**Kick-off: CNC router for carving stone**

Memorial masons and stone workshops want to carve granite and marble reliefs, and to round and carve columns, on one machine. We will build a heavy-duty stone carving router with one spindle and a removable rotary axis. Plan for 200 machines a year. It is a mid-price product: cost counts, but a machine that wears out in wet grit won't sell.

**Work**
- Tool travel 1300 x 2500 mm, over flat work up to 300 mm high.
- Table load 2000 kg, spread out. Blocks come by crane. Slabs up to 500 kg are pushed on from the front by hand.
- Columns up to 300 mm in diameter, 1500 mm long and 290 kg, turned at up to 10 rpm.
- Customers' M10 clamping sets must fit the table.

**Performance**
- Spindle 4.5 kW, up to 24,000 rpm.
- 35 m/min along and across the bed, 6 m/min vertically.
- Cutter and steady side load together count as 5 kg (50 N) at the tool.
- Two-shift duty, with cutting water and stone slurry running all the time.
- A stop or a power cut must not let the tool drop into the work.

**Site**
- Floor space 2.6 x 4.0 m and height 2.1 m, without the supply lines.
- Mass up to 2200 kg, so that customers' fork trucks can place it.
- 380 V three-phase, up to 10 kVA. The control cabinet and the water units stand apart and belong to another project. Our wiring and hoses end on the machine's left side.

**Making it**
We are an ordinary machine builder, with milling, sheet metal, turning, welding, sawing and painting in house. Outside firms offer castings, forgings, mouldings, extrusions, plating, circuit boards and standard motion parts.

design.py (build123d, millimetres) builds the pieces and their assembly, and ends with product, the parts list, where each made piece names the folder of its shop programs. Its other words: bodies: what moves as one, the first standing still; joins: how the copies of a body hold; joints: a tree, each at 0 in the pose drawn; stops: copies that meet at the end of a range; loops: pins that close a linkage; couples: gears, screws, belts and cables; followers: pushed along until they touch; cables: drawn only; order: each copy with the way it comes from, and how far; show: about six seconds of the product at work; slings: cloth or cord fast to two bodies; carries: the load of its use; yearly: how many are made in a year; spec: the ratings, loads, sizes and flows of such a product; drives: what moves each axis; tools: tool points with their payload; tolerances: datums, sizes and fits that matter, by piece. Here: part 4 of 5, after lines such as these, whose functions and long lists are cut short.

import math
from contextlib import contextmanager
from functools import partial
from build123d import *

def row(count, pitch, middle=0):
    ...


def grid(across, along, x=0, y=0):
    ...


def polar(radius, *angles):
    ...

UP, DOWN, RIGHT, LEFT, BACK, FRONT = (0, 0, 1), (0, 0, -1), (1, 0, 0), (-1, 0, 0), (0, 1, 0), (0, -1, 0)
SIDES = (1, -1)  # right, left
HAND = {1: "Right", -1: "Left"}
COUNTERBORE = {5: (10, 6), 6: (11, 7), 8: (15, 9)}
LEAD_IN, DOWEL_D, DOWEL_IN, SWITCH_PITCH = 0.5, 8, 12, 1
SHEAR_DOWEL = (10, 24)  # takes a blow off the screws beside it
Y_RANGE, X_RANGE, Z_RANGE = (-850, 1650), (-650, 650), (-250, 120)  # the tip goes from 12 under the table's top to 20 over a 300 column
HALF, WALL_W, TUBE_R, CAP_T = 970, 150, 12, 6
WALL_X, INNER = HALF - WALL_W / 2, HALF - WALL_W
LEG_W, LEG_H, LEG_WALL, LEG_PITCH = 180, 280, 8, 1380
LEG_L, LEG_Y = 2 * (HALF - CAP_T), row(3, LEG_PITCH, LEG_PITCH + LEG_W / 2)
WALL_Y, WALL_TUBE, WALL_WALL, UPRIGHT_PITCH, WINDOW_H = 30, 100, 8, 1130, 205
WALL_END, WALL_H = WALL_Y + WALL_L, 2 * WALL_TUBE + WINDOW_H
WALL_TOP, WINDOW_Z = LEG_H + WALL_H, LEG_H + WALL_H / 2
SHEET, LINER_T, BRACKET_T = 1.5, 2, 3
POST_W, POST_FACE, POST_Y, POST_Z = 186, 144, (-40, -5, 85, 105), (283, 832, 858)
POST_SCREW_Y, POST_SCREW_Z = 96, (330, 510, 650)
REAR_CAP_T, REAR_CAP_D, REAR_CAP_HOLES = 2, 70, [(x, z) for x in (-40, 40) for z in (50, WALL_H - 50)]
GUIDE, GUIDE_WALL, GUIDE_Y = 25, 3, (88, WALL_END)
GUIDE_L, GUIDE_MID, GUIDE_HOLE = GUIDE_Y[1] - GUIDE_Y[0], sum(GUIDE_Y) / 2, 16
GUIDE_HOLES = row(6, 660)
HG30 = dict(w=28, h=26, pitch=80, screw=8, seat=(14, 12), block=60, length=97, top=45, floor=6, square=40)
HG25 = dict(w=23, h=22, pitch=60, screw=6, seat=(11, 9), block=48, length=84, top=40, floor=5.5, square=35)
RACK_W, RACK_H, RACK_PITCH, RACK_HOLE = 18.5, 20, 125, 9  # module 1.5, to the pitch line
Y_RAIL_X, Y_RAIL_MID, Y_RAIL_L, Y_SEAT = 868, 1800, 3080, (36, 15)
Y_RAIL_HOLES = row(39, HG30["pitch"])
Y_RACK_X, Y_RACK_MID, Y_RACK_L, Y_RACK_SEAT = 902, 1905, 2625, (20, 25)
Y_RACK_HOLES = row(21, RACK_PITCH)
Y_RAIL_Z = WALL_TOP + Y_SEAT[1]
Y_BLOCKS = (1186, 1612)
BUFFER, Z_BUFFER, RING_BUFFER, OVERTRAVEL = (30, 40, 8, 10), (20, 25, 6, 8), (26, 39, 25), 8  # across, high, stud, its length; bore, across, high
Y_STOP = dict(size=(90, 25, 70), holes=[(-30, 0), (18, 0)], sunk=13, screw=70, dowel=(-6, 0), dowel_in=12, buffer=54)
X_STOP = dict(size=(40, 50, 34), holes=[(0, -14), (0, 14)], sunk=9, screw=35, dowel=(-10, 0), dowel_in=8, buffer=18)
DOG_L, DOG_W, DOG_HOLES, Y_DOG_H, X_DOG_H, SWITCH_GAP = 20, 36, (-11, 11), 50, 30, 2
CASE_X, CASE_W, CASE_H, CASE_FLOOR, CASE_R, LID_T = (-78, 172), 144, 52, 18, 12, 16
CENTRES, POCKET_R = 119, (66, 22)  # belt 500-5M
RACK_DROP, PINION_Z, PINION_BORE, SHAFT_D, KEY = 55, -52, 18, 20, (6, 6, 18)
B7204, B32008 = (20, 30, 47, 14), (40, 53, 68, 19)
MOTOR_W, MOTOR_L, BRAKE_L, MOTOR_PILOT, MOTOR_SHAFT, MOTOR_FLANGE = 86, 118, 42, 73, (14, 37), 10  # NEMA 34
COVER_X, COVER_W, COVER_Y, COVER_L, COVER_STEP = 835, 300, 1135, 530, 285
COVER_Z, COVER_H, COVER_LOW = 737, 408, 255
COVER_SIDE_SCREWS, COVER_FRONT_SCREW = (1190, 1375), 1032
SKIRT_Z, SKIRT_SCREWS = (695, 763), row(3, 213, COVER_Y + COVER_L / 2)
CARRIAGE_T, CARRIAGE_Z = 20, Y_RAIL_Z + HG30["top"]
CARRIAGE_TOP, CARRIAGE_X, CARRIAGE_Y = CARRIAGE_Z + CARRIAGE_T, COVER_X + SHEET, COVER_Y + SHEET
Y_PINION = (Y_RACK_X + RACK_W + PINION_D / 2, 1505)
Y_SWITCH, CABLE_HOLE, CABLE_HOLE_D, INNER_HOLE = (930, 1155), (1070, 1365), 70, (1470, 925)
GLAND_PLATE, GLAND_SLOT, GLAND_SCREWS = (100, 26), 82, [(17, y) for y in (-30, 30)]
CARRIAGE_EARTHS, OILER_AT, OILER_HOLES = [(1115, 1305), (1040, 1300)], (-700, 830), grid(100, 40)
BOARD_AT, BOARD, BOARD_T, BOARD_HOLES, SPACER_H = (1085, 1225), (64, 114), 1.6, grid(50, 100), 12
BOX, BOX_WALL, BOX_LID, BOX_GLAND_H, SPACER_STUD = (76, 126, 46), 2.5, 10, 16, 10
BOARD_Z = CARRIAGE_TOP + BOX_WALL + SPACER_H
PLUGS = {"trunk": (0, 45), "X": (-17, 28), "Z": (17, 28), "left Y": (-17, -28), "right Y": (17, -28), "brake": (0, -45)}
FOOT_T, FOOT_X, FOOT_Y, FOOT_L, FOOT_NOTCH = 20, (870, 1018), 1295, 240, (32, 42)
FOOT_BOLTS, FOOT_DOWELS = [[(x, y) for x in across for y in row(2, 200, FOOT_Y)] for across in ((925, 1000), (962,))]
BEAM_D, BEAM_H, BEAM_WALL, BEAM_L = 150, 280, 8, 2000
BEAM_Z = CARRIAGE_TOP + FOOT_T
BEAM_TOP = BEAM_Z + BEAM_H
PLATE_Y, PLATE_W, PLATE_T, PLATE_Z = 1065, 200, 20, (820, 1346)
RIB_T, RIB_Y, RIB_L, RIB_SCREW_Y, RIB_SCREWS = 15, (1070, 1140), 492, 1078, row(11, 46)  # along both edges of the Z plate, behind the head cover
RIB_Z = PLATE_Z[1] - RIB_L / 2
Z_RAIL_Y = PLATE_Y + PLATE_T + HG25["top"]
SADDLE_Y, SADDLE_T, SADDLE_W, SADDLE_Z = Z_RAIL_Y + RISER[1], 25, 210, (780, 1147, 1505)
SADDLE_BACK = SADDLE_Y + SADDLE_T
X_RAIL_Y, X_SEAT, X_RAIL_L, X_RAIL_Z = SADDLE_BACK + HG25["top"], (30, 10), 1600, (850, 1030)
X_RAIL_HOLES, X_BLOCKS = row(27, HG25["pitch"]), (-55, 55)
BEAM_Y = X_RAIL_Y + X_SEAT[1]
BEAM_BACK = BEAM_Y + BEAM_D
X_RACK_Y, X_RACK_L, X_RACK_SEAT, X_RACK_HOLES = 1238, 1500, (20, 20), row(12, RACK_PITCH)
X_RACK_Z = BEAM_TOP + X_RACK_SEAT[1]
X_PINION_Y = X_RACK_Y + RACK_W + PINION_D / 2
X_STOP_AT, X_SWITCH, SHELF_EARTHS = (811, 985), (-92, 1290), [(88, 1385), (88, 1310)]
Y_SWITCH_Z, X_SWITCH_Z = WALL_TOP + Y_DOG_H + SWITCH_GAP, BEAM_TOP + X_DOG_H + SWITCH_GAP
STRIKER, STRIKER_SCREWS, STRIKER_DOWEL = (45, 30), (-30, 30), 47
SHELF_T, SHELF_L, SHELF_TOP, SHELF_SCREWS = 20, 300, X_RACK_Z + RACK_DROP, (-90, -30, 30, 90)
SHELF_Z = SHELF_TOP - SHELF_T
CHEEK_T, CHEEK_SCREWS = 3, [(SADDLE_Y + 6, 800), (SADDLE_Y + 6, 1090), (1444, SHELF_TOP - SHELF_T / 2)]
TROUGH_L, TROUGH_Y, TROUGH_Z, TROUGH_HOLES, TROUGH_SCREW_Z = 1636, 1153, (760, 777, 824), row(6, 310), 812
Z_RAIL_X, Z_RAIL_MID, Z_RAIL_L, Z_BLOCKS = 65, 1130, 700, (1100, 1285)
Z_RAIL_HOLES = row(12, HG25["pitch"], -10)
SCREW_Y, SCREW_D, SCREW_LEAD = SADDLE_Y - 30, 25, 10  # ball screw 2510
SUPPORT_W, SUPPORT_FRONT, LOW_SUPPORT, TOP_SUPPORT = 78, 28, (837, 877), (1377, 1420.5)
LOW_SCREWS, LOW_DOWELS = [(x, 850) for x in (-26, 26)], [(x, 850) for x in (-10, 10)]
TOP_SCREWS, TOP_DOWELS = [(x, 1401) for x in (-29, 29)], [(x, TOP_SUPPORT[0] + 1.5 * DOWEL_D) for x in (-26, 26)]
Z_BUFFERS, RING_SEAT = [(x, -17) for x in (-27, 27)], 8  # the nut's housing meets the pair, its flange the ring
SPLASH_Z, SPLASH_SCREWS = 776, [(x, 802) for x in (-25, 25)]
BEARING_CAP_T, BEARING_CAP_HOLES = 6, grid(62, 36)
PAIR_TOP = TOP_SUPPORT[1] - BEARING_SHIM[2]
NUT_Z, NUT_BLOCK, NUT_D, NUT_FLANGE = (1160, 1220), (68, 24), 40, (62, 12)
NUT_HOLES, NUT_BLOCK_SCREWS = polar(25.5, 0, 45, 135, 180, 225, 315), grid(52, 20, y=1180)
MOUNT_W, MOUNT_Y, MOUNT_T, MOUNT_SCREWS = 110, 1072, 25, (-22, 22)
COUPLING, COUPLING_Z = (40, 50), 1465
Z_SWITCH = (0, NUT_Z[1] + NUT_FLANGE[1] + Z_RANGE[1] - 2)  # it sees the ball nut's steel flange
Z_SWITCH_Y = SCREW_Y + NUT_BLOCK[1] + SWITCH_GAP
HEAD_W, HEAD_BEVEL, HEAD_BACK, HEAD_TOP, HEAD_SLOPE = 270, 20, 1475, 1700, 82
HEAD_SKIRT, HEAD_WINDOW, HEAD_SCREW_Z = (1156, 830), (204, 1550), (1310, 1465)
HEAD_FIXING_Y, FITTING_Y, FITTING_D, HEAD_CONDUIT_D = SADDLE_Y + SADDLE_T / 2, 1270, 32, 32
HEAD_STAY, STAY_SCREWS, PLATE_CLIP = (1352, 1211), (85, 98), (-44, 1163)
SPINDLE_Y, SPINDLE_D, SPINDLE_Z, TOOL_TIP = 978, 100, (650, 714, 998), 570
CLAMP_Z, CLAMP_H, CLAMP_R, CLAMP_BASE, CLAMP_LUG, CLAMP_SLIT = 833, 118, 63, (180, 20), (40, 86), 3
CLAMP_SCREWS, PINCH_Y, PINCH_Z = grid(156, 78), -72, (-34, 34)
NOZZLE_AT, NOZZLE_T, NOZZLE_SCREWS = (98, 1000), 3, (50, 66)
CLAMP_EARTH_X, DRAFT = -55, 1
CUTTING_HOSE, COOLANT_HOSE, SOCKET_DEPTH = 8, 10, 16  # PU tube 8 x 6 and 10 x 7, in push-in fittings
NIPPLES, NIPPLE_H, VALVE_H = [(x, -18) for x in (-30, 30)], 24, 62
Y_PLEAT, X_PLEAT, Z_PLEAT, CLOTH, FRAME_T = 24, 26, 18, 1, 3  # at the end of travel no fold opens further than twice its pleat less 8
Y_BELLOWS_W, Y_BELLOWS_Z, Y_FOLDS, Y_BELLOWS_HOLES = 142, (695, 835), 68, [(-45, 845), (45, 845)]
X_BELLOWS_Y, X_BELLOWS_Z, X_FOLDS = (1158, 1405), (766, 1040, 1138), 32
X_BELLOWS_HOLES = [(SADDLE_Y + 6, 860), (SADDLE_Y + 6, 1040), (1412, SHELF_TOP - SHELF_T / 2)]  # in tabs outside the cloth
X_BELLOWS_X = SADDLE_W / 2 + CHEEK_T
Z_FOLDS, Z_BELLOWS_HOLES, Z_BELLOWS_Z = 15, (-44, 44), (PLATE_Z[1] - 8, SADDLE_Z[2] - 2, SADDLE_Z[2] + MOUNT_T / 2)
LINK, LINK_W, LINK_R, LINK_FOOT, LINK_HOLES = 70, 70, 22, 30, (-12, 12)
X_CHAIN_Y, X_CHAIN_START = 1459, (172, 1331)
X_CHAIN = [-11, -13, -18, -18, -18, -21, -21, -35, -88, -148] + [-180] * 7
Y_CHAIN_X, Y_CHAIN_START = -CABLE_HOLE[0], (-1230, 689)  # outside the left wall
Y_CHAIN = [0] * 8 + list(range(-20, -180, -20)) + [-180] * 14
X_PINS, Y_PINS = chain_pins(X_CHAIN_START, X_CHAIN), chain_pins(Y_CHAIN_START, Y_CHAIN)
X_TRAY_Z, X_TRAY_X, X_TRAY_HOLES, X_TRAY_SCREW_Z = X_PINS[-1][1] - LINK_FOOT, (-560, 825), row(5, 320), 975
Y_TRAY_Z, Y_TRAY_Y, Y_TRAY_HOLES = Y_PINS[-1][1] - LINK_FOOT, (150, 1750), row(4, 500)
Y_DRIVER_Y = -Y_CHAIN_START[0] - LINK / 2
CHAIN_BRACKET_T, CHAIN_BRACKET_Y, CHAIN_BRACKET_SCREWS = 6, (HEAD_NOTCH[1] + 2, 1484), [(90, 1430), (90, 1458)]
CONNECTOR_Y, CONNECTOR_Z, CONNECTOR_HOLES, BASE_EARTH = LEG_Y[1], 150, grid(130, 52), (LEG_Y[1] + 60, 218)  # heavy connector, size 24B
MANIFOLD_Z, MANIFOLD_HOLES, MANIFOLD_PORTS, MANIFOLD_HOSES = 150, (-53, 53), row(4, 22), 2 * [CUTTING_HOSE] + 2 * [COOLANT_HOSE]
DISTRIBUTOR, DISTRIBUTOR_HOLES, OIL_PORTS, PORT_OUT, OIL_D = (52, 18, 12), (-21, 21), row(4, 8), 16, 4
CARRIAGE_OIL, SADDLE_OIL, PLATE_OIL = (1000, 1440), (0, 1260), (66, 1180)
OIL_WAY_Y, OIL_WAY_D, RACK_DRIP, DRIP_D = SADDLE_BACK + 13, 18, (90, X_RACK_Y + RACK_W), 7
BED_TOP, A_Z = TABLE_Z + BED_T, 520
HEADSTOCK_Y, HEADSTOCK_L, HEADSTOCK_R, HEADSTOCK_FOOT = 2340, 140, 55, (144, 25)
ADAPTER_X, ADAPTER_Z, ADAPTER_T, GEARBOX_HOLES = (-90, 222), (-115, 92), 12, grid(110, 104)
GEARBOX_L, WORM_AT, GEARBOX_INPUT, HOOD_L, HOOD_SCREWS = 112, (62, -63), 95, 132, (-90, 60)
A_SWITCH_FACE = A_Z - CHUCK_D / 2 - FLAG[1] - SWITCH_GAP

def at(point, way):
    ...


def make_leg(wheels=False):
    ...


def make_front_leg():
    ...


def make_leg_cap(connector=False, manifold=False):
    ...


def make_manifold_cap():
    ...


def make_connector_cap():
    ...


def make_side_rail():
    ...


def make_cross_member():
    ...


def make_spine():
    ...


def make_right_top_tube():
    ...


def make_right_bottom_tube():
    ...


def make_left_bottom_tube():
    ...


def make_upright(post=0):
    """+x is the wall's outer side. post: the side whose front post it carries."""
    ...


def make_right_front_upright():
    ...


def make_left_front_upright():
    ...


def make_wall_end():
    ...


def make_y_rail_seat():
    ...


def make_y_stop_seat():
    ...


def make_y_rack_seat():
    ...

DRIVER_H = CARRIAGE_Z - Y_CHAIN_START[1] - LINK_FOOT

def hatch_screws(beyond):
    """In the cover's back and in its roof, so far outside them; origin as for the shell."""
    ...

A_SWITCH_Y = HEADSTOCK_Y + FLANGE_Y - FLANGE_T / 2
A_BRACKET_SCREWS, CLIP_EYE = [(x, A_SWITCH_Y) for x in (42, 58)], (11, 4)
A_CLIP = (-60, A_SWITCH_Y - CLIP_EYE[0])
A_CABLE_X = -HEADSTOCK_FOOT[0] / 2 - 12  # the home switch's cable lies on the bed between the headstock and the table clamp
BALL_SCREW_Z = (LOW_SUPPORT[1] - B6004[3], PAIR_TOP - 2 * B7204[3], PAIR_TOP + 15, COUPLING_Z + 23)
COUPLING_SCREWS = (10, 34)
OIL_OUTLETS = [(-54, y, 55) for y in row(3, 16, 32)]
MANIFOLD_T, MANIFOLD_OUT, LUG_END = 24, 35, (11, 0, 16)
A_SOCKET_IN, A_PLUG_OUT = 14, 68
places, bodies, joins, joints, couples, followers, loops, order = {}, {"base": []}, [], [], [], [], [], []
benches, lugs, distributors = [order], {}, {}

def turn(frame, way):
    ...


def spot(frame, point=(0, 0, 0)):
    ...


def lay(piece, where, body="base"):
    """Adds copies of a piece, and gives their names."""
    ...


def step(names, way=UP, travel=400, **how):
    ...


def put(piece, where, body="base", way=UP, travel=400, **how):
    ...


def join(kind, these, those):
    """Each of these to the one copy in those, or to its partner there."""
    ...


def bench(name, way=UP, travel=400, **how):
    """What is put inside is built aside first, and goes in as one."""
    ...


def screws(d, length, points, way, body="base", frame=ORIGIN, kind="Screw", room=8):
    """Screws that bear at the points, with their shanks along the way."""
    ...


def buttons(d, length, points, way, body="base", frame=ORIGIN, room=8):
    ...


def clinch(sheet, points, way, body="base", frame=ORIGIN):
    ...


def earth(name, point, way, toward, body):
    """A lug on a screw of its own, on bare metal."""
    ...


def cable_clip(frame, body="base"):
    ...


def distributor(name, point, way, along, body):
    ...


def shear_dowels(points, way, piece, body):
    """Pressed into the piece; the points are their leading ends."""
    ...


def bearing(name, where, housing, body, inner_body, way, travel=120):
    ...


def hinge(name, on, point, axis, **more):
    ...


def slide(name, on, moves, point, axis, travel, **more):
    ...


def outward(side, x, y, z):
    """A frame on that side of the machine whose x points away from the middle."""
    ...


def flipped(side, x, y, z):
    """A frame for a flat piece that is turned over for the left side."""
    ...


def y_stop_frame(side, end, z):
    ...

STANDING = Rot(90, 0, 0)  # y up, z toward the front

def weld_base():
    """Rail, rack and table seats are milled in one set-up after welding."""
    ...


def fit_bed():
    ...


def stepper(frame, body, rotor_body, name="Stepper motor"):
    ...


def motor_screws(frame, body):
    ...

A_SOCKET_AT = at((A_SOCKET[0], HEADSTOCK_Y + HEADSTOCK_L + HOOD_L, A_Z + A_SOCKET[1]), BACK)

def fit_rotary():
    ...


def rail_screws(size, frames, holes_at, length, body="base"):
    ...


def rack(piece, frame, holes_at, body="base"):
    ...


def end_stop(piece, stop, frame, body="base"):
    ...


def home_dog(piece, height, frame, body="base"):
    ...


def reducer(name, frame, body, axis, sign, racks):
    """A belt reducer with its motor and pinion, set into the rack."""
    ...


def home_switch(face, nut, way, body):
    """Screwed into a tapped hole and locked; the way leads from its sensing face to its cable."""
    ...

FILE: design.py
def fit_gantry():
    body, racks, drives = "gantry", {}, []
    guides = [Pos(side * WALL_X + s * WALL_W / 2, GUIDE_MID, WALL_TOP) * Rot(0, 0, 90 * s) for side in SIDES for s in SIDES]
    put("Bellows guide", guides, travel=100)
    buttons(5, 10, [spot(f, (x, GUIDE_HOLE, GUIDE_WALL)) for f in guides for x in GUIDE_HOLES], DOWN)
    rails = [Pos(s * Y_RAIL_X, Y_RAIL_MID, Y_RAIL_Z) * Rot(0, 0, 90) for s in SIDES]
    put("Y rail", rails)
    rail_screws(HG30, rails, Y_RAIL_HOLES, 25)
    for y in Y_BLOCKS:
        off = Y_RAIL_MID + Y_RAIL_L / 2 + HG30["length"] / 2 + 5 - y
        put("Y block", [Pos(s * Y_RAIL_X, y, Y_RAIL_Z) * Rot(0, 0, 90) for s in SIDES], body, path=[[0, off, 0], [0, 0, 100]])
    for side in SIDES:
        racks[side] = rack("Y rack", Pos(side * Y_RACK_X, Y_RACK_MID, CARRIAGE_TOP - RACK_DROP) * Rot(0, 0, -90 * side), Y_RACK_HOLES)
        for s in SIDES:
            end_stop("Y stop", Y_STOP, y_stop_frame(side, s, Y_RAIL_Z))
        home_dog("Y dog", Y_DOG_H, Pos(side * Y_SWITCH[0], Y_SWITCH[1] + Y_RANGE[0], WALL_TOP))
    plates = put("Carriage plate", [flipped(s, CARRIAGE_X, CARRIAGE_Y, CARRIAGE_Z + CARRIAGE_T / 2) for s in SIDES], body)
    screws(8, 30, [(s * x, v, CARRIAGE_TOP) for s in SIDES for y in Y_BLOCKS for x, v in grid(HG30["square"], HG30["square"], Y_RAIL_X, y)], DOWN, body)
    for side, plate in zip(SIDES, plates):
        join("press", put("Dowel 10x40", [Pos(side * x, y, CARRIAGE_Z) for x, y in FOOT_DOWELS], body, travel=50), [plate])
        distributor(HAND[side], (side * CARRIAGE_OIL[0], CARRIAGE_OIL[1], CARRIAGE_Z), DOWN, BACK, body)
    with bench("beam"):
        beam = put("Beam", Pos(0, BEAM_Y + BEAM_D / 2, BEAM_Z + BEAM_H / 2), body)
        parts = put("Beam foot", [outward(s, FOOT_X[0], FOOT_Y, CARRIAGE_TOP) for s in SIDES], body, DOWN, 50)
        parts += put("X rail seat", [Pos(0, BEAM_Y, z) * STANDING for z in X_RAIL_Z], body, FRONT, 80)
        join("weld", parts + put("X rack seat", Pos(0, X_RACK_Y + RACK_HOLE, BEAM_TOP), body), beam)
        put("Bellows trough", Pos(0, BEAM_Y, TROUGH_Z[0]), body, FRONT, 100)
        buttons(5, 10, [(x, BEAM_Y - LINER_T, TROUGH_SCREW_Z) for x in TROUGH_HOLES], BACK, body)
        rails = [Pos(0, X_RAIL_Y, z) * STANDING for z in X_RAIL_Z]
        put("X rail", rails, body, FRONT, 100)
        rail_screws(HG25, rails, X_RAIL_HOLES, 20, body)
        for x in X_BLOCKS:
            path = [[X_RAIL_L / 2 + HG25["length"] / 2 + 5 - x, 0, 0], [0, -100, 0]]
            put("Block 25", [Pos(x, X_RAIL_Y, z) * STANDING for z in X_RAIL_Z], "saddle", path=path)
        x_rack = rack("X rack", Pos(0, X_RACK_Y, X_RACK_Z), X_RACK_HOLES, body)
        for s in SIDES:
            end_stop("X stop", X_STOP, Plane((s * X_STOP_AT[0], BEAM_Y, X_STOP_AT[1]), x_dir=(-s, 0, 0), z_dir=FRONT).location, body)
        home_dog("X dog", X_DOG_H, Pos(X_SWITCH[0] + X_RANGE[0], X_SWITCH[1], BEAM_TOP) * Rot(0, 0, 90), body)
    screws(12, 35, [(s * x, y, BEAM_Z) for s in SIDES for x, y in FOOT_BOLTS], DOWN, body)
    for side in SIDES:
        drives.append(reducer(f"{HAND[side].lower()} Y", outward(side, *Y_PINION, CARRIAGE_TOP), body, "Y", side, racks[side]))
        home_switch((side * Y_SWITCH[0], Y_SWITCH[1], Y_SWITCH_Z), CARRIAGE_TOP - Y_SWITCH_Z, UP, body)
    put("Cable bush", [at((s * CABLE_HOLE[0], CABLE_HOLE[1], CARRIAGE_TOP), DOWN) for s in SIDES], body, DOWN, 30)
    gland = Pos(-CARRIAGE_X, INNER_HOLE[0], CARRIAGE_TOP)
    put("Gland plate", gland, body)
    buttons(5, 10, [(-x, y, BRACKET_T) for x, y in GLAND_SCREWS], DOWN, body, gland)
    put("Grommet", at((-CARRIAGE_X - BRACKET_T, *INNER_HOLE), RIGHT), body, RIGHT, 20)
    for name, (x, y) in zip(("gantry in", "gantry out"), CARRIAGE_EARTHS):
        earth(name, (-x, y, CARRIAGE_TOP), UP, BACK, body)
    oiler = Pos(OILER_AT[0], BEAM_BACK, OILER_AT[1])
    put("Oiler", oiler, body, BACK, 100)
    screws(4, 12, [(x, 4, z) for x, z in OILER_HOLES], FRONT, body, oiler)
    box, board = [Pos(-BOARD_AT[0], BOARD_AT[1], z) for z in (CARRIAGE_TOP, BOARD_Z)]
    put("Junction box", box, body, travel=100)
    put("Board spacer", [board * Pos(x, y, -SPACER_H) for x, y in BOARD_HOLES], body, travel=20)
    put("Junction board", board, body, travel=100)
    screws(4, 8, [(x, y, BOARD_T) for x, y in BOARD_HOLES], DOWN, body, board)
    put("Junction box lid", box, body, travel=100)
    slide("Y", "base", body, (0, BEAM_Y, Y_RAIL_Z), BACK, Y_RANGE, after={"Z": Z_RANGE[1]})  # the tool is raised to pass the chuck
    return drives, x_rack


def fit_ball_screw():
    """Built aside with both supports, and set onto the saddle's dowels."""
    body, spin, on_screw = "saddle", "Z screw", lambda z: Pos(0, SCREW_Y, z)
    with bench("ball screw unit", FRONT, 100):
        screw, nut = lay("Ball screw", on_screw(BALL_SCREW_Z[0]), spin), lay("Ball nut", on_screw(NUT_Z[1]), "slide")
        step(screw + nut)
        put("Nut housing", on_screw(NUT_Z[0]), "slide", DOWN, 380)
        screws(6, 25, [(x, y, NUT_FLANGE[1]) for x, y in NUT_HOLES], DOWN, "slide", on_screw(NUT_Z[1]))
        with bench("top support", travel=140):
            top = put("Top support", on_screw(TOP_SUPPORT[0]), body)
            join("press", put("Ring buffer", on_screw(TOP_SUPPORT[0] + RING_SEAT - RING_BUFFER[2]), body, DOWN, 30), top)
        # One at a time, by a sleeve on both rings, while the screw's bare end and the support stand on the anvil
        races = [bearing("Bearing 7204", on_screw(BALL_SCREW_Z[1] + z), top, body, spin, UP, 150)[1][0] for z in (0, B7204[3])]
        put("Bearing shim", on_screw(PAIR_TOP), body, travel=100)
        put("Bearing cap", on_screw(TOP_SUPPORT[1]), body, travel=100)
        screws(4, 12, [(x, y, BEARING_CAP_T) for x, y in BEARING_CAP_HOLES], DOWN, body, on_screw(TOP_SUPPORT[1]))
        put("Locknut M20", on_screw(PAIR_TOP), spin, travel=100)
        races += bearing("Bearing 6004", on_screw(BALL_SCREW_Z[0]), None, body, spin, DOWN, 30)[1]
        join("press", races, screw)
        put("Low support", on_screw(LOW_SUPPORT[0]), body, DOWN, 50)
        put("Z buffer", [on_screw(LOW_SUPPORT[1]) * Pos(x, y, 0) for x, y in Z_BUFFERS], body, travel=20)
        put("Coupling", on_screw(COUPLING_Z), spin, travel=60)
    screws(8, 35, [(x, SADDLE_BACK, z) for x, z in TOP_SCREWS], FRONT, body)
    screws(8, 70, [(x, SCREW_Y - SUPPORT_FRONT + COUNTERBORE[8][1], z) for x, z in LOW_SCREWS], BACK, body)
    put("Motor mount", on_screw(SADDLE_Z[2]), body, travel=40)
    screws(8, 30, [(x, HEAD_FIXING_Y, SADDLE_Z[2] + MOUNT_T - COUNTERBORE[8][1]) for x in MOUNT_SCREWS], DOWN, body)
    face = on_screw(SADDLE_Z[2] + MOUNT_T)
    motor, rotor = stepper(face, body, spin, "Brake motor")
    motor_screws(face, body)
    screws(6, 12, [(18, SCREW_Y, COUPLING_Z + z) for z in COUPLING_SCREWS], LEFT, spin, kind="Set screw")
    hinge(spin, body, (0, SCREW_Y, Z_RAIL_MID), UP)
    couples.append({"follows": spin, "drive": "Z", "ratio": -360 / SCREW_LEAD, "between": screw + nut, "unit": True})
    return motor + rotor


def fit_saddle(x_rack):
    body, half = "saddle", SHEAR_DOWEL[1] / 2
    with bench("saddle", FRONT):
        saddle = put("Saddle", Pos(0, SADDLE_Y, SADDLE_Z[0]), body)
        join("press", put("Dowel 8x24", [at((x, SADDLE_Y + DOWEL_IN, z), FRONT) for x, z in TOP_DOWELS], body, FRONT, 80), saddle)
        shear_dowels([(x, SADDLE_Y + half, z) for x, z in LOW_DOWELS], FRONT, saddle, body)
        shear_dowels([(STRIKER_DOWEL, SADDLE_BACK - half, X_STOP_AT[1])], BACK, saddle, body)
        put("Shelf", Pos(0, SADDLE_BACK, SHELF_Z), body, BACK, 50)
        screws(8, 35, [(x, SADDLE_Y + COUNTERBORE[8][1], SHELF_Z + SHELF_T / 2) for x in SHELF_SCREWS], BACK, body)
        put("Striker", Pos(0, SADDLE_BACK, X_STOP_AT[1]), body, BACK, 50)
        screws(8, 35, [(x, SADDLE_Y + COUNTERBORE[8][1], X_STOP_AT[1]) for x in STRIKER_SCREWS], BACK, body)
        distributor("saddle", (SADDLE_OIL[0], SADDLE_BACK, SADDLE_OIL[1]), BACK, RIGHT, body)
        home_switch((Z_SWITCH[0], Z_SWITCH_Y, Z_SWITCH[1]), SADDLE_BACK - Z_SWITCH_Y, BACK, body)
    square, sunk = HG25["square"], COUNTERBORE[6][1]
    screws(6, 25, [(u, SADDLE_Y + sunk, v) for x in X_BLOCKS for z in X_RAIL_Z for u, v in grid(square, square, x, z)], BACK, body)
    slide("X", "gantry", body, (0, X_RAIL_Y, sum(X_RAIL_Z) / 2), RIGHT, X_RANGE)
    slide("Z", body, "slide", (0, Z_RAIL_Y, Z_RAIL_MID), UP, Z_RANGE, after={"X": -300})  # beside the rotary axis
    z_drive = fit_ball_screw()
    for side in SIDES:
        put("Cheek", Pos(side * (SADDLE_W + CHEEK_T) / 2 - CHEEK_T / 2, SADDLE_Y, SADDLE_Z[0]), body, path=[[side * 35, 0, 0], [0, 0, 400]])
        screws(4, 12, [(side * X_BELLOWS_X, y, z) for y, z in CHEEK_SCREWS], (-side, 0, 0), body)
    x_drive = reducer("X", Pos(0, X_PINION_Y, SHELF_TOP) * Rot(0, 0, 90), body, "X", -1, x_rack)
    home_switch((*X_SWITCH, X_SWITCH_Z), SHELF_TOP - X_SWITCH_Z, UP, body)
    for name, (x, y) in zip(("saddle in", "saddle out"), SHELF_EARTHS):
        earth(name, (x, y, SHELF_TOP), UP, BACK, body)
    upright = lambda s, y, z: Plane((s * Z_RAIL_X, y, z), x_dir=UP, z_dir=FRONT).location
    put("Riser", [upright(s, SADDLE_Y, Z_RAIL_MID) for s in SIDES], body, FRONT, 100)
    rails = [upright(s, Z_RAIL_Y, Z_RAIL_MID) for s in SIDES]
    put("Z rail", rails, body, FRONT, 100)
    rail_screws(HG25, rails, Z_RAIL_HOLES, 50, body)
    for z in Z_BLOCKS[::-1]:
        path = [[0, 0, Z_RAIL_MID - Z_RAIL_L / 2 - HG25["length"] / 2 - 5 - z], [0, -100, 0]]
        put("Block 25", [upright(s, Z_RAIL_Y, z) for s in SIDES], "slide", path=path)
    put("Splash plate", Pos(0, SADDLE_Y, SPLASH_Z), body, FRONT, 100)
    buttons(5, 12, [(x, SADDLE_Y - LINER_T, z) for x, z in SPLASH_SCREWS], BACK, body)
    return x_drive, z_drive


def fit_spindle():
    body, square, sunk, middle = "slide", HG25["square"], PLATE_Y + COUNTERBORE[6][1], CLAMP_Z + CLAMP_H / 2
    with bench("Z plate", FRONT, 100):
        put("Z plate", Pos(0, PLATE_Y, PLATE_Z[0]), body)
        for side in SIDES:
            rib = flipped(side, PLATE_W / 2, RIB_SCREW_Y, RIB_Z)
            put("Z rib", rib, body, (side, 0, 0), 30)
            screws(6, 22, [(RIB_T - COUNTERBORE[6][1], 0, z) for z in RIB_SCREWS], LEFT, body, rib)
        distributor("slide", (PLATE_OIL[0], PLATE_Y + PLATE_T, PLATE_OIL[1]), BACK, RIGHT, body)
    screws(6, 20, [(x, sunk, v) for s in SIDES for z in Z_BLOCKS for x, v in grid(square, square, s * Z_RAIL_X, z)], BACK, body)
    screws(6, 25, [(x, sunk, z) for x, z in NUT_BLOCK_SCREWS], BACK, body)
    clamp, nose = put("Spindle clamp", Pos(0, SPINDLE_Y, middle), body, FRONT, 100), Pos(0, SPINDLE_Y, SPINDLE_Z[0])
    screws(8, 35, [(x, PLATE_Y - CLAMP_BASE[1] + 3, middle + z) for x, z in CLAMP_SCREWS], BACK, body)
    with bench("spindle", travel=420):
        drive = step(lay("Spindle", nose, body) + lay("Spindle shaft", nose, "spindle"))
        with bench("cutter", DOWN, 45):
            put("Collet nut", nose, "spindle")
            collet = put("Collet", nose, "spindle", UP, 45)
            join("press", put("Cutter", nose, "spindle", DOWN, 40), collet)
    join("clamp", clamp, drive[:1])
    screws(8, 35, [(CLAMP_LUG[0] / 2 - 4, SPINDLE_Y + PINCH_Y, middle + z) for z in PINCH_Z], LEFT, body)
    earth("slide", (CLAMP_EARTH_X, PLATE_Y - CLAMP_BASE[1] / 2, CLAMP_Z + CLAMP_H), UP, LEFT, body)
    cable_clip(Plane((PLATE_CLIP[0], PLATE_Y, PLATE_CLIP[1]), x_dir=UP, z_dir=FRONT).location, body)
    aim = math.degrees(math.atan2(NOZZLE_AT[1] - SPINDLE_Y, NOZZLE_AT[0]))
    for side in SIDES:
        x, y = side * NOZZLE_AT[0], NOZZLE_AT[1]
        put("Nozzle plate", flipped(side, *NOZZLE_AT, CLAMP_Z - NOZZLE_T / 2), body, DOWN, 30)
        screws(5, 10, [(side * v, PLATE_Y - CLAMP_BASE[1] / 2, CLAMP_Z - NOZZLE_T) for v in NOZZLE_SCREWS], UP, body)
        put("Nozzle hose", Pos(x, y, CLAMP_Z - NOZZLE_T) * Rot(0, 0, 90 - side * (90 - aim)), body, DOWN, 20)
        put("Water valve", Pos(x, y, CLAMP_Z), body, travel=30)
    hinge("spindle", body, (0, SPINDLE_Y, SPINDLE_Z[0]), UP)
    return drive


def fit_covers():
    middle = CARRIAGE_Z + CARRIAGE_T / 2
    for side in SIDES:
        x = side * WALL_X
        with bench(f"{HAND[side].lower()} post", FRONT, 200):
            shell = put("Post", Pos(x, POST_Y[0], POST_Z[0]))
            cap = put("Post cap", Pos(x, POST_Y[2], POST_Z[2]), travel=150)
            join("weld", cap, shell)
            clinch(cap, [(x + u, POST_Y[2] - SHEET, z) for u, z in Y_BELLOWS_HOLES], FRONT)
        for s in SIDES:
            buttons(5, 8, [(x + s * (WALL_W / 2 + SHEET), POST_SCREW_Y, z) for z in POST_SCREW_Z], (-s, 0, 0))
        sheet_at = lambda u: Pos(side * (COVER_X + u + SHEET / 2) - SHEET / 2, COVER_Y, COVER_Z)
        with bench(f"{HAND[side].lower()} end cover", travel=450):
            wrap = put(f"{HAND[side]} cover wrap", Pos(side * COVER_X, COVER_Y, COVER_Z), "gantry")
            outer = put("Cover outer side", sheet_at(COVER_W - SHEET), "gantry", (side, 0, 0), 30)
            inner = put(f"{HAND[side]} inner side", sheet_at(0), "gantry", (-side, 0, 0), 30)
            join("weld", outer + inner, wrap)
            clinch(inner, [(side * (COVER_X + SHEET), y, z) for y, z in X_BELLOWS_HOLES], (side, 0, 0), "gantry")
            clinch(wrap, [(x + u, COVER_Y + SHEET, z) for u, z in Y_BELLOWS_HOLES], BACK, "gantry")
            clinch(wrap, [(x + u, COVER_Y + COVER_L - SHEET, z) for u, z in Y_BELLOWS_HOLES], FRONT, "gantry")
        buttons(5, 10, [(side * (COVER_X + COVER_W), y, middle) for y in COVER_SIDE_SCREWS], (-side, 0, 0), "gantry")
        buttons(5, 10, [(side * COVER_FRONT_SCREW, COVER_Y, middle)], BACK, "gantry")
        put("Cover skirt", sheet_at(-SHEET), "gantry", FRONT, COVER_L + 30)
        buttons(5, 12, [(side * (COVER_X - SHEET), y, middle) for y in SKIRT_SCREWS], (side, 0, 0), "gantry")


def fit_bellows():
    slings, end = [], WALL_END + CAP_T
    spans = ("Front Y bellows", POST_Y[2], COVER_Y, ("base", "gantry")), ("Rear Y bellows", COVER_Y + COVER_L, end, ("gantry", "base"))
    for side in SIDES:
        x = side * WALL_X
        for piece, _, back, _ in spans:
            slings.append([*put(piece, Pos(x, back, Y_BELLOWS_Z[0]) * STANDING, "gantry", travel=200), "base", "gantry"])
        with bench(f"{HAND[side].lower()} rear cap", BACK, 100):
            clinch(put("Rear cap", Pos(x, end, LEG_H)), [(x + u, end + REAR_CAP_T, z) for u, z in Y_BELLOWS_HOLES], BACK)
        buttons(6, 8, [(x + u, end + REAR_CAP_T, LEG_H + z) for u, z in REAR_CAP_HOLES], FRONT)
        for _, front, back, ends in spans:
            buttons(5, 8, [(x + u, front + FRAME_T, z) for u, z in Y_BELLOWS_HOLES], FRONT, ends[0])
            buttons(5, 8, [(x + u, back - FRAME_T, z) for u, z in Y_BELLOWS_HOLES], BACK, ends[1], room=REAR_CAP_D)
        where = Pos(min(side * X_BELLOWS_X, side * COVER_X), X_BELLOWS_Y[0], X_BELLOWS_Z[0]) * Plane.YZ.location
        slings.append([*put("X bellows", where, "saddle", in_place="opened"), "gantry", "saddle"])  # squeezed short and hooked over the beam
        for y, z in X_BELLOWS_HOLES:
            buttons(5, 16, [(side * (X_BELLOWS_X + FRAME_T), y, z)], (-side, 0, 0), "saddle")
            buttons(5, 8, [(side * (COVER_X - FRAME_T), y, z)], (side, 0, 0), "gantry")
    slings.append([*put("Z bellows", Pos(0, PLATE_Y, PLATE_Z[1]), "saddle", FRONT, 100), "saddle", "slide"])
    buttons(4, 10, [(x, PLATE_Y - 2, Z_BELLOWS_Z[0]) for x in Z_BELLOWS_HOLES], BACK, "slide")
    buttons(4, 10, [(x, MOUNT_Y - 2, Z_BELLOWS_Z[2]) for x in Z_BELLOWS_HOLES], BACK, "saddle")
    return slings


def fit_head_cover():
    body, top, w = "saddle", Pos(0, PLATE_Y, HEAD_TOP), HEAD_W / 2
    for side in SIDES:
        with bench(f"{HAND[side].lower()} head stay", travel=100):
            stay = put("Head stay", outward(side, w - SHEET, HEAD_STAY[0], SHELF_TOP), body)
            clinch(stay, [(side * (w - SHEET - BRACKET_T), *HEAD_STAY)], (-side, 0, 0), body)
        buttons(5, 12, [(side * x, HEAD_STAY[0], SHELF_TOP + BRACKET_T) for x in STAY_SCREWS], DOWN, body)
    put("Chain bracket", Pos(w, X_CHAIN_Y, SHELF_TOP), body, travel=100)
    screws(8, 22, [(x, y, SHELF_TOP + CHAIN_BRACKET_T) for x, y in CHAIN_BRACKET_SCREWS], DOWN, body)
    with bench("head cover", travel=900):
        shell = put("Head shell", top, body)
        back = put("Head back", top, body, BACK, 450)
        join("weld", back, shell)
        for points, way in hatch_screws(-SHEET):
            clinch(back, points, way, body, top)
    for s in SIDES:
        buttons(5, 10, [(s * w, HEAD_FIXING_Y, z) for z in HEAD_SCREW_Z] + [(s * w, *HEAD_STAY)], (-s, 0, 0), body)
    with bench("head hatch", BACK, 300):
        put("Head hatch", top, body)
        put("Conduit fitting", Pos(0, FITTING_Y, HEAD_TOP + SHEET), body, travel=30)
        put("Fitting nut", at((0, FITTING_Y, HEAD_TOP), DOWN), body, DOWN, 30)
    for points, way in hatch_screws(SHEET):
        buttons(5, 8, points, way, body, top)


def drag_chain(name, frame, pins, headings, moving, fixed, ends, path):
    """Lays a chain from its moving end to its fixed end; ends gives each end's roll and screw length. Gives each link's body and frame."""
    links = [frame * Pos(u, 0, z) * Rot(0, -h, 0) for (u, z), h in zip(pins, headings)]
    owners = [moving, *[f"{name} link {i}" for i in range(1, len(links) - 1)], fixed]
    feet = {i: links[i] * Rot(roll, 0, 0) for i, (roll, _) in zip((0, len(links) - 1), ends)}
    with bench(name, path=path):
        for i, (link, owner) in enumerate(zip(links, owners)):
            put("Chain end" if i in feet else "Chain link", feet.get(i, link), owner, in_place="opened")  # it comes assembled
            for s in SIDES if i else ():
                put("Chain pin", link * at((0, s * (LINK_W / 2 - 4.2), 0), (0, s, 0)), owner, turn(frame, (0, s, 0)), 10)
            if i not in feet:
                bend = headings[i - 1] - headings[i]
                hinge(owner, owners[i - 1], spot(link), turn(frame, BACK), limp=True, range=[-bend - 1, 70 - bend])
    for (i, foot), (_, length) in zip(feet.items(), ends):
        screws(5, length, [(LINK / 2, y, 1 - LINK_R) for y in LINK_HOLES], DOWN, owners[i], foot)
    loops.append({"between": owners[-2:], "at": spot(links[-1]), "axis": turn(frame, BACK)})
    return list(zip(owners, links))


def fit_chains():
    middle = sum(Y_TRAY_Y) / 2
    with bench("Y chain tray", LEFT, 100):
        tray = put("Y chain tray", Pos(-HALF, middle, Y_TRAY_Z))
        clinch(tray, [(Y_CHAIN_X + x, -Y_PINS[-1][0] - LINK / 2, Y_TRAY_Z - BRACKET_T) for x in LINK_HOLES], DOWN)
    buttons(6, 10, [(-HALF - BRACKET_T, middle + y, LEG_H + WALL_TUBE / 2) for y in Y_TRAY_HOLES], RIGHT)
    put("Chain driver", Pos(Y_CHAIN_X, Y_DRIVER_Y, CARRIAGE_Z - DRIVER_H), "gantry", DOWN, 50)
    y_chain = drag_chain("Y chain", Pos(Y_CHAIN_X, 0, 0) * Rot(0, 0, -90), Y_PINS, Y_CHAIN, "gantry", "base", [(180, 50), (180, 16)], [[0, -1600, 0]])
    middle = sum(X_TRAY_X) / 2
    with bench("X chain tray", BACK, 100):
        tray = put("X chain tray", Pos(middle, BEAM_BACK, X_TRAY_Z), "gantry")
        clinch(tray, [(X_PINS[-1][0] + LINK / 2, X_CHAIN_Y + y, X_TRAY_Z - LINER_T) for y in LINK_HOLES], DOWN, "gantry")
    buttons(6, 10, [(middle + x, BEAM_BACK + LINER_T, X_TRAY_SCREW_Z) for x in X_TRAY_HOLES], FRONT, "gantry")
    x_chain = drag_chain("X chain", Pos(0, X_CHAIN_Y, 0), X_PINS, X_CHAIN, "saddle", "gantry", [(0, 16), (180, 16)], [[0, 0, 40], [0, 300, 0]])
    return y_chain, x_chain


weld_base()
fit_bed()
A_DRIVE, STOPS = fit_rotary()
Y_DRIVES, x_rack = fit_gantry()
X_DRIVE, Z_DRIVE = fit_saddle(x_rack)
SPINDLE_DRIVE = fit_spindle()
fit_covers()
SLINGS = fit_bellows()
fit_head_cover()
Y_LINKS, X_LINKS = fit_chains()
GLAND_AT, GLAND_WAY = (-1745, 420, 26), (0.35, -1, 0)  # where the cabinet stands
put("Cabinet gland", at(GLAND_AT, GLAND_WAY), travel=100)




def on(body, *points):
    """Stops of a cable: x, y, z and, where it matters, the heading."""
    return [(body, Vector(p[:3]), Vector(p[3]).normalized() if len(p) > 3 else None) for p in points]


def headed(stops):
    chord = lambda i: (stops[i + 1][1] - stops[i][1]).normalized()
    return [(body, p, (chord(i - 1) + chord(i)).normalized() if way is None else way) for i, (body, p, way) in enumerate(stops)]


def backward(stops):
    return [(body, p, -way) for body, p, way in headed(stops)[::-1]]


def lane(stops, side, across, over):
    """A way beside the middle of a bundle, which starts with its width along side and doesn't twist."""
    side, last, beside = Vector(side), stops[0][2], []
    for body, p, way in headed(stops):
        side, last = side - (last + way) * (side.dot(way) / (1 + last.dot(way))), way
        beside.append((body, p + side * across + way.cross(side) * over, way))
    return beside


def through_chain(links):
    return [stop for body, link in links[::-1] for stop in on(body, (*spot(link, (LINK / 2, 0, 0)), turn(link, LEFT)))]


def cable(d, finish, *ways):
    stops = headed([stop for way in ways for stop in way])
    return {"d": d, "finish": finish, "through": [[body, [round(v, 1) for v in p], [round(v, 3) for v in way]] for body, p, way in stops]}


CONDUIT_D, OUTLET_X, PLUG_X, FLOOR_X = 40, -HALF - 28, -HALF - 71, -HALF - 34
GLAND_OUT, GLAND_UP, SWITCH_L = MOTOR_W / 2 + 10, MOTOR_L - 14, 58
Y_GLAND = (Y_PINION[0] + CENTRES - GLAND_OUT, Y_PINION[1], CARRIAGE_TOP + CASE_H + LID_T + GLAND_UP)
X_GLAND = (0, X_PINION_Y + CENTRES - GLAND_OUT, SHELF_TOP + CASE_H + LID_T + GLAND_UP)
Z_GLAND = (-GLAND_OUT, SCREW_Y, SADDLE_Z[2] + MOUNT_T + BRAKE_L + GLAND_UP)
A_BACK = HEADSTOCK_Y + HEADSTOCK_L + ADAPTER_T
A_GLAND = (GEARBOX_INPUT + GLAND_UP, A_BACK + WORM_AT[0], A_Z + WORM_AT[1] + GLAND_OUT)

FLOOR_WAY = on("base", (*spot(at(GLAND_AT, GLAND_WAY), (0, 0, 56)), GLAND_WAY), (-1655, 205, 21), (-1545, 30, 21), (-1385, -135, 21),
               (-1180, -220, 21, (1, 0.2, 0)), (PLUG_X, -51, 21, BACK), (PLUG_X, 1000, 21, BACK), (PLUG_X, CONNECTOR_Y - 76, CONNECTOR_Z, BACK))
BASE_WAY = on("base", (OUTLET_X, CONNECTOR_Y + 76, CONNECTOR_Z, BACK), (FLOOR_X, 1750, CONNECTOR_Z, BACK))
Y_WAY = on("base", (-1037, 1825, 221, UP), (Y_CHAIN_X, 1730, Y_PINS[-1][1], FRONT)) + through_chain(Y_LINKS)
Y_WAY += on("gantry", (Y_CHAIN_X, CABLE_HOLE[1] - 70, Y_CHAIN_START[1], BACK), (Y_CHAIN_X, CABLE_HOLE[1], Y_CHAIN_START[1] + 70, UP))
X_WAY = on("gantry", (-910, *INNER_HOLE, RIGHT), (10 - COVER_X, *INNER_HOLE, RIGHT), (X_TRAY_X[0] - 20, X_CHAIN_Y, X_PINS[-1][1], RIGHT),
           (X_PINS[-1][0] - 30, X_CHAIN_Y, X_PINS[-1][1], RIGHT)) + through_chain(X_LINKS) + on("saddle", (115, 1446, 1344, (-1, -0.45, 0.3)))
BEAM_WAY = on("gantry", (-BEAM_L / 2, 1300, BEAM_Z + 25, RIGHT), (BEAM_L / 2, 1300, BEAM_Z + 25, RIGHT))
HEAD_WAY = on("saddle", *[(0, FITTING_Y, HEAD_TOP + z, UP) for z in (-12, 10, 24)], (25, 1276, 1780, (1, 0.22, 1)), (92, 1291, 1802, (1, 0.25, -0.08)),
              (165, 1310, 1765, (1, 0.28, -0.95)), (208, 1325, 1700, (0.5, 0.15, -1)), (272, 1335, 1535, (0.25, -0.1, -1)), (280, 1205, 1362, (-0.25, -1, -0.3)))
HEAD_WAY += on("slide", (130, 1035, 1328, (-1, -0.45, -0.17)), (0, 1007, 1255, (-0.6, -0.1, -1)))
CHAIN_LANES = [(-20.5, -8), *[(v, -9) for v in (-10, -1.5, 8.5, 19.5)], *[(v, 8) for v in row(6, 9)], (7, 0)]
CONDUIT_LANES = dict(zip((0, 5, 6, 7, 8, 9, 10, "rotary"), [(0, 0), *polar(12.5, *[360 * i / 7 for i in range(7)])]))
HEAD_LANES = [(-8, 0), *polar(10, 91, -91), *polar(9, 34, -34), *polar(11.7, 124)]


def to_gantry(i):
    return lane(BASE_WAY, RIGHT, *CONDUIT_LANES[i]) + lane(Y_WAY, RIGHT, *CHAIN_LANES[i])


def from_manifold(i):
    """Hose i of four lies on the floor, apart from the wires."""
    x, z = 3 - HALF - 11 * i, MANIFOLD_HOSES[i - 1] / 2
    socket = [(-HALF - MANIFOLD_T / 2, LEG_Y[0] + y, MANIFOLD_Z + MANIFOLD_PORTS[i - 1], BACK) for y in (MANIFOLD_OUT - SOCKET_DEPTH, MANIFOLD_OUT)]
    return on("base", *socket, (x, 600, z, BACK), (x, 1650, z, BACK)) + lane(Y_WAY, RIGHT, *CHAIN_LANES[i])


def to_saddle(i):
    return lane(X_WAY, FRONT, *CHAIN_LANES[i])


def to_slide(i):
    return (from_manifold if i else to_gantry)(i) + to_saddle(i) + on("saddle", (20, 1320, 1510)) + lane(HEAD_WAY, BACK, *HEAD_LANES[i])


def into_socket(x, y, mouth):
    return on("slide", (x, y, mouth + 15, DOWN), (x, y, mouth - SOCKET_DEPTH, DOWN))

def to_rotary():
    x, y, z = spot(A_SOCKET_AT, (0, 0, A_PLUG_OUT))
    round_the_leg = (FLOOR_X, 2150, 6, BACK), (FLOOR_X, 2950, 6, BACK), (-850, 3100, 6, RIGHT), (x - 200, 3100, 6, RIGHT)
    return lane(BASE_WAY, RIGHT, *CONDUIT_LANES["rotary"]) + on("base", *round_the_leg, (x, 3050, 210, (0, -0.3, 1)), (x, y, z, FRONT))


def from_rotary_socket(across, over):
    x, y, z = spot(A_SOCKET_AT, (0, 0, -A_SOCKET_IN))
    return on("base", (x + across, y, z + over, FRONT))


def behind_gearbox_plate(x):
    return on("base", *[(x, A_BACK + 9, z, DOWN) for z in (A_Z - 10, A_Z + ADAPTER_Z[0])])


def from_board(name):
    x, y = PLUGS[name][0] - BOARD_AT[0], PLUGS[name][1] + BOARD_AT[1]
    return on("gantry", (x, y, BOARD_Z + BOARD_T + 1, UP), (x, y, CARRIAGE_TOP + BOX[2] + BOX_GLAND_H + 4, UP))


def from_board_to_saddle(name, i):
    return from_board(name) + on("gantry", (-1035, 1350, 935, (0.5, 1, 0))) + to_saddle(i)


def y_motor(side):
    x, y, z = Y_GLAND
    return on("gantry", (side * (x - 62), y - 45, z - 25, (0, 1, 0.5)), (side * (x - 18), y, z, (side, 0, 0)), (side * x, y, z, (side, 0, 0)))


def y_switch(side):
    x, y, z = side * Y_SWITCH[0], Y_SWITCH[1], Y_SWITCH_Z + SWITCH_L
    return on("gantry", (x + side * 50, y, z + 70, (-side, 0, 0)), (x, y, z + 20, DOWN), (x, y, z, DOWN))


def from_lug(name):
    body, lug = lugs[name]
    return on(body, (*spot(lug, LUG_END), turn(lug, UP)))


def from_oiler(i):
    x, y, z = OIL_OUTLETS[i]
    return on("gantry", (OILER_AT[0] + x, BEAM_BACK + y, OILER_AT[1] + z, LEFT))


def into_cover(across):
    return on("gantry", *[(x, INNER_HOLE[0] + across, INNER_HOLE[1] - 23, LEFT) for x in (10 - COVER_X, -COVER_X - 20)])


def from_port(name, i, way):
    """Port i of a distributor, on its side that looks that way."""
    body, frame = distributors[name]
    side = Vector(turn(frame, BACK)).dot(Vector(way))
    return on(body, (*spot(frame, (OIL_PORTS[i], side * PORT_OUT, DISTRIBUTOR[2] / 2)), way))


def to_carriage_distributor(side):
    x, y = side * CABLE_HOLE[0], CABLE_HOLE[1] + 22
    down = on("gantry", (x, y, CARRIAGE_TOP, DOWN), (x, y, CARRIAGE_Z - 3, DOWN), (x - side * 4, y + 26, CARRIAGE_Z - 24, (-side * 0.4, 1, 0)))
    return down + backward(from_port(HAND[side], 3, (side, 0, 0)))


def y_oil_lines(side):
    """To both blocks, and a drip onto the rack's teeth."""
    inward, x, z, half = (-side, 0, 0), side * (Y_RAIL_X + 22), CARRIAGE_Z - 7, HG30["length"] / 2
    port = lambda i: from_port(HAND[side], i, inward)
    return [port(0) + on("gantry", (x, CARRIAGE_OIL[1] - 80, z, FRONT), (x, Y_BLOCKS[0] + half, z, FRONT)),
            port(3) + on("gantry", (x, Y_PINION[1], z, BACK), (x, Y_BLOCKS[1] - half, z, BACK)),
            port(1) + on("gantry", (side * (Y_RACK_X + RACK_W), CARRIAGE_OIL[1] + OIL_PORTS[1], z - 3, inward))]


def x_oil_lines():
    """Down through shelf and striker to the four blocks, and a drip onto the rack's teeth."""
    lines, end = [], X_BLOCKS[1] - HG25["length"] / 2
    for i, (side, z) in enumerate((side, z) for side in SIDES for z in X_RAIL_Z):
        x, y = -3 * side, OIL_WAY_Y + (2 if i % 2 else -3)
        lines.append(from_port("saddle", i, DOWN) + on("saddle", (x, y, SHELF_TOP + 10, DOWN), (x, y, z + 16, DOWN), (side * end, y, z, (side, 0, 0))))
    drip = on("saddle", (45, 1205, 1305, (1, 0.8, 0)), (*RACK_DRIP, SHELF_TOP + 40, DOWN), (*RACK_DRIP, X_RACK_Z + RACK_H + 4, DOWN))
    return lines + [from_port("saddle", 2, UP) + drip]


def z_oil_lines():
    """An arch over the saddle follows the slide, and feeds its four blocks and the ball nut."""
    x, y, near = PLATE_W / 2 - 5.5, PLATE_Y + PLATE_T + DISTRIBUTOR[2] / 2, PLATE_Y + PLATE_T + 3
    low, high, flange = Z_BLOCKS[0] + HG25["length"] / 2, Z_BLOCKS[1] - HG25["length"] / 2, NUT_Z[1] + NUT_FLANGE[1] / 2
    arch = on("saddle", *[(x, SADDLE_BACK + 20, z, UP) for z in (1420, 1585)], (x, SADDLE_Y, 1630, FRONT), (x, y + 6, 1585, DOWN))
    arch += on("slide", (x, y + 6, PLATE_Z[1], DOWN), (x, y, PLATE_OIL[1] - PORT_OUT, DOWN), (x - 16, y, low + 6, LEFT))
    port, to_left = partial(from_port, "slide"), lambda z: on("slide", (34, near, z, LEFT), (-40, near, z, LEFT))
    return [from_port("saddle", 1, UP) + arch + backward(port(1, DOWN)),
            port(0, DOWN) + on("slide", (PLATE_OIL[0] + OIL_PORTS[0], y, low, DOWN)),
            port(3, UP) + on("slide", (PLATE_OIL[0] + OIL_PORTS[3], y, high, UP)),
            port(2, UP) + to_left(flange + 2) + on("slide", (-57, y, high, UP)),
            port(1, UP) + to_left(flange - 3) + on("slide", (-Z_RAIL_X, y, PLATE_OIL[1], DOWN), (-Z_RAIL_X, y, low, DOWN)),
            port(0, UP) + on("slide", (47, y + 8, flange - 7, (-0.6, 0.6, 0.6)), (NUT_FLANGE[0] / 2 - 2, SCREW_Y - 11, flange, LEFT))]


RUBBER, GREY, HOSE, OIL, EARTH = "black rubber", "grey plastic", "#d8d8d8 plastic", "#e8dcb0 plastic", "#9ab82a plastic"
NIPPLE_Z, VALVE_Z, CLIP_Z = SPINDLE_Z[2] + NIPPLE_H, CLAMP_Z + VALVE_H, BED_TOP + CLIP_EYE[1]
PLATE_EYE = (PLATE_CLIP[0] - CLIP_EYE[0], PLATE_Y - CLIP_EYE[1])

# The cabinet takes 380 V three-phase, 10 kVA, through a 20 A breaker and a 30 mA type B residual-current device.
# Its rails, each fused, all through the floor conduit and the base connector:
#   380 V 0-800 Hz 10 A, from the inverter: spindle, by a shielded 4 x 2.5 mm2 whose fourth core earths the spindle;
#     a pair in the same sheath takes its thermal switch to the inverter's trip input, in series with the chiller's flow switch.
#   70 V 5 x 6 A, from a transformer with an earthed secondary, through five stepper drivers: left Y, right Y, X and Z motor,
#     each by a shielded 4 x 1.5 mm2; A motor by the rotary plug's cable, 5 x 1.5 mm2 with its earth core and 3 x 0.25 mm2 for the A home switch.
#   24 V 2 A, from a switching supply: junction board, by 8 x 0.25 mm2. The board fuses it, feeds the X, Z and both Y home switches
#     (3 x 0.25 mm2 each) and returns their signals to the controller's inputs.
#   24 V 0.5 A, through two contacts of the safety relay and a core of its own in that cable: Z brake (2 x 0.25 mm2).
#     The board's transistor lifts it; a suppressor in series with the diode lets it fall in at once.
#   Earth, 6 mm2: base, gantry, saddle and slide each have a lug of their own, so that no guide block carries a fault current.
#   The stop button on the cabinet opens the safety relay. This cuts the brake's supply, and 0.1 s later its contactor cuts the 380 V and 70 V rails.
# The water pump and the spindle's chiller (its 2 l/min lose 0.3 bar in the tubes) stand apart; their tubes push into the manifold's free fittings.
cables = [
    cable(CONDUIT_D, RUBBER, FLOOR_WAY),
    cable(CONDUIT_D, RUBBER, BASE_WAY),
    cable(HEAD_CONDUIT_D, RUBBER, HEAD_WAY[1:]),
    # Spindle: power, cutting water and coolant
    cable(12, GREY, to_slide(0), on("slide", (-22, 998, 1140, DOWN), (0, SPINDLE_Y + 14, SPINDLE_Z[2] + 30, DOWN))),
    cable(CUTTING_HOSE, HOSE, to_slide(1), on("slide", (15, 1020, 1170), (NOZZLE_AT[0], 1010, 1040)), into_socket(*NOZZLE_AT, VALVE_Z)),
    cable(CUTTING_HOSE, RUBBER, to_slide(2), on("slide", (-40, 1000, 1120), (-140, 960, 1000)), into_socket(-NOZZLE_AT[0], NOZZLE_AT[1], VALVE_Z)),
    cable(COOLANT_HOSE, RUBBER, to_slide(3), on("slide", (8, 1005, 1205), (62, 1000, 1135, DOWN)), into_socket(NIPPLES[1][0], SPINDLE_Y + NIPPLES[1][1], NIPPLE_Z)),
    cable(COOLANT_HOSE, RUBBER, to_slide(4), into_socket(NIPPLES[0][0], SPINDLE_Y + NIPPLES[0][1], NIPPLE_Z)),
    # Motors
    cable(8, GREY, to_gantry(5), to_saddle(5), on("saddle", (85, 1350, 1335, FRONT), (42, 1285, X_GLAND[2], LEFT), (0, 1328, X_GLAND[2], BACK), (*X_GLAND, BACK))),
    cable(8, GREY, to_gantry(6), to_saddle(6), on("saddle", (-40, 1330, 1510), (-112, 1170, Z_GLAND[2], FRONT), (-66, *Z_GLAND[1:], RIGHT), (*Z_GLAND, RIGHT))),
    cable(8, GREY, to_gantry(7), y_motor(-1)),
    cable(8, GREY, to_gantry(8), on("gantry", (-1070, 1335, 820, (0.4, -1, 0.4))), lane(BEAM_WAY, BACK, 0, 0),
          on("gantry", (1050, 1350, 835, BACK), (1000, 1405, 865, LEFT)), y_motor(1)),
    # Rotary axis: one cable to its plug; motor, home switch and earth from the socket
    cable(12, GREY, to_rotary()),
    cable(8, GREY, from_rotary_socket(5, -3), on("base", (*A_GLAND, DOWN))),
    cable(4.5, RUBBER, from_rotary_socket(-6, 4), behind_gearbox_plate(140), on("base", (60, A_BACK + 35, CLIP_Z + 8, LEFT), (A_CABLE_X + 35, A_BACK + 35, CLIP_Z, LEFT),
          (A_CABLE_X, A_BACK, CLIP_Z, FRONT), (A_CABLE_X, A_SWITCH_Y + 19, CLIP_Z, FRONT), (A_CLIP[0] - 5, A_SWITCH_Y, CLIP_Z, RIGHT), (-28, A_SWITCH_Y, CLIP_Z, RIGHT),
          (0, A_SWITCH_Y, A_SWITCH_FACE - SWITCH_L, UP))),
    cable(4.5, EARTH, from_rotary_socket(0, 6), behind_gearbox_plate(165), on("base", (140, A_BACK - 10, 385, (-1, -0.8, 0))), backward(from_lug("rotary"))),
    # 24 V
    cable(8, GREY, to_gantry(9), on("gantry", (-1078, 1365, 830, UP), (-1082, 1318, 875, FRONT)), backward(from_board("trunk"))),
    cable(4.5, RUBBER, from_board("left Y"), y_switch(-1)),
    cable(4.5, RUBBER, from_board("right Y"), on("gantry", (-1045, 1240, 868, (0.3, 1, 0))), lane(BEAM_WAY, BACK, -12, 0),
          on("gantry", (1035, 1245, 835, FRONT), (1020, 1190, 860)), y_switch(1)),
    cable(4.5, RUBBER, from_board_to_saddle("X", 7), on("saddle", (-20, 1400, 1385), (X_SWITCH[0] - 10, 1310, 1290), (*X_SWITCH, X_SWITCH_Z + SWITCH_L, DOWN))),
    cable(4.5, RUBBER, from_board_to_saddle("Z", 8), on("saddle", (60, 1320, 1350), (Z_SWITCH[0], Z_SWITCH_Y + SWITCH_L, Z_SWITCH[1], FRONT))),
    cable(4.5, RUBBER, from_board_to_saddle("brake", 9), on("saddle", (-45, 1330, 1495), (-100, 1160, Z_GLAND[2] - 20, FRONT), (-MOTOR_W / 2, SCREW_Y, Z_GLAND[2] - 20, RIGHT))),
    # Earth
    cable(4.5, EARTH, from_lug("base"), on("base", *[(-HALF - 40, BASE_EARTH[0] - LUG_END[0], CONNECTOR_Z + z, DOWN) for z in (44, 21)])),
    cable(4.5, EARTH, to_gantry(10), on("gantry", (-1095, 1345, 830, (-0.6, -1, 0))), backward(from_lug("gantry in"))),
    cable(4.5, EARTH, from_lug("gantry out"), on("gantry", (-1030, 1365, 880, (0.3, 1, 0.7))), to_saddle(11),
          on("saddle", (SHELF_EARTHS[0][0], 1410, 1290, (-0.1, -0.3, -1))), backward(from_lug("saddle in"))),
    cable(4.5, EARTH, from_lug("saddle out"), on("saddle", (62, 1315, 1440), (20, 1320, 1510)), lane(HEAD_WAY, BACK, *HEAD_LANES[5]),
          on("slide", *[(*PLATE_EYE, PLATE_CLIP[1] + z, DOWN) for z in (8, -8)]), backward(from_lug("slide"))),
    # Oil: from the pump to each carriage and to the saddle, and on to every block, rack and nut
    cable(OIL_D, OIL, from_oiler(0), into_cover(-5), on("gantry", (-985, 1405, 865, (-1, -0.5, -0.4)), (-1030, 1345, 825, FRONT)), lane(BEAM_WAY, BACK, 12, 0),
          on("gantry", (1045, 1350, 808, (0.4, 1, -0.3))), to_carriage_distributor(1)),
    cable(OIL_D, OIL, from_oiler(1), into_cover(5), on("gantry", (-1010, 1412, 850, (-1, -0.3, -0.6))), to_carriage_distributor(-1)),
    cable(OIL_D, OIL, from_oiler(2), on("gantry", (-785, 1425, 915, UP), (-750, 1440, 965, (1, 0.2, 0.6))), to_saddle(10)[2:],
          on("saddle", (70, 1330, 1375), (25, 1215, 1325, (-0.3, -1, -0.4))), backward(from_port("saddle", 3, UP))),
    *[cable(OIL_D, OIL, line) for line in y_oil_lines(1) + y_oil_lines(-1) + x_oil_lines() + z_oil_lines()],
]


def copies(piece, shape):
    return [where * shape for where in places[piece]]


if __name__ == "__main__":
    assembly = Compound(children=[
        *copies("Front leg", make_front_leg()),  # Front leg
        *copies("Leg", make_leg()),  # Leg
        *copies("Leg cap", make_leg_cap()),  # Leg cap
        *copies("Manifold cap", make_manifold_cap()),  # Manifold cap
        *copies("Connector cap", make_connector_cap()),  # Connector cap
        *copies("Spine", make_spine()),  # Spine
        *copies("Side rail", make_side_rail()),  # Side rail
        *copies("Cross member", make_cross_member()),  # Cross member
        *copies("Right bottom tube", make_right_bottom_tube()),  # Right bottom tube
        *copies("Right front upright", make_right_front_upright()),  # Right front upright
        *copies("Upright", make_upright()),  # Upright
        *copies("Right top tube", make_right_top_tube()),  # Right top tube
        *copies("Wall end", make_wall_end()),  # Wall end
        *copies("Y stop seat", make_y_stop_seat()),  # Y stop seat
        *copies("Y rail seat", make_y_rail_seat()),  # Y rail seat
        *copies("Y rack seat", make_y_rack_seat()),  # Y rack seat
        *copies("Left bottom tube", make_left_bottom_tube()),  # Left bottom tube
        *copies("Left front upright", make_left_front_upright()),  # Left front upright
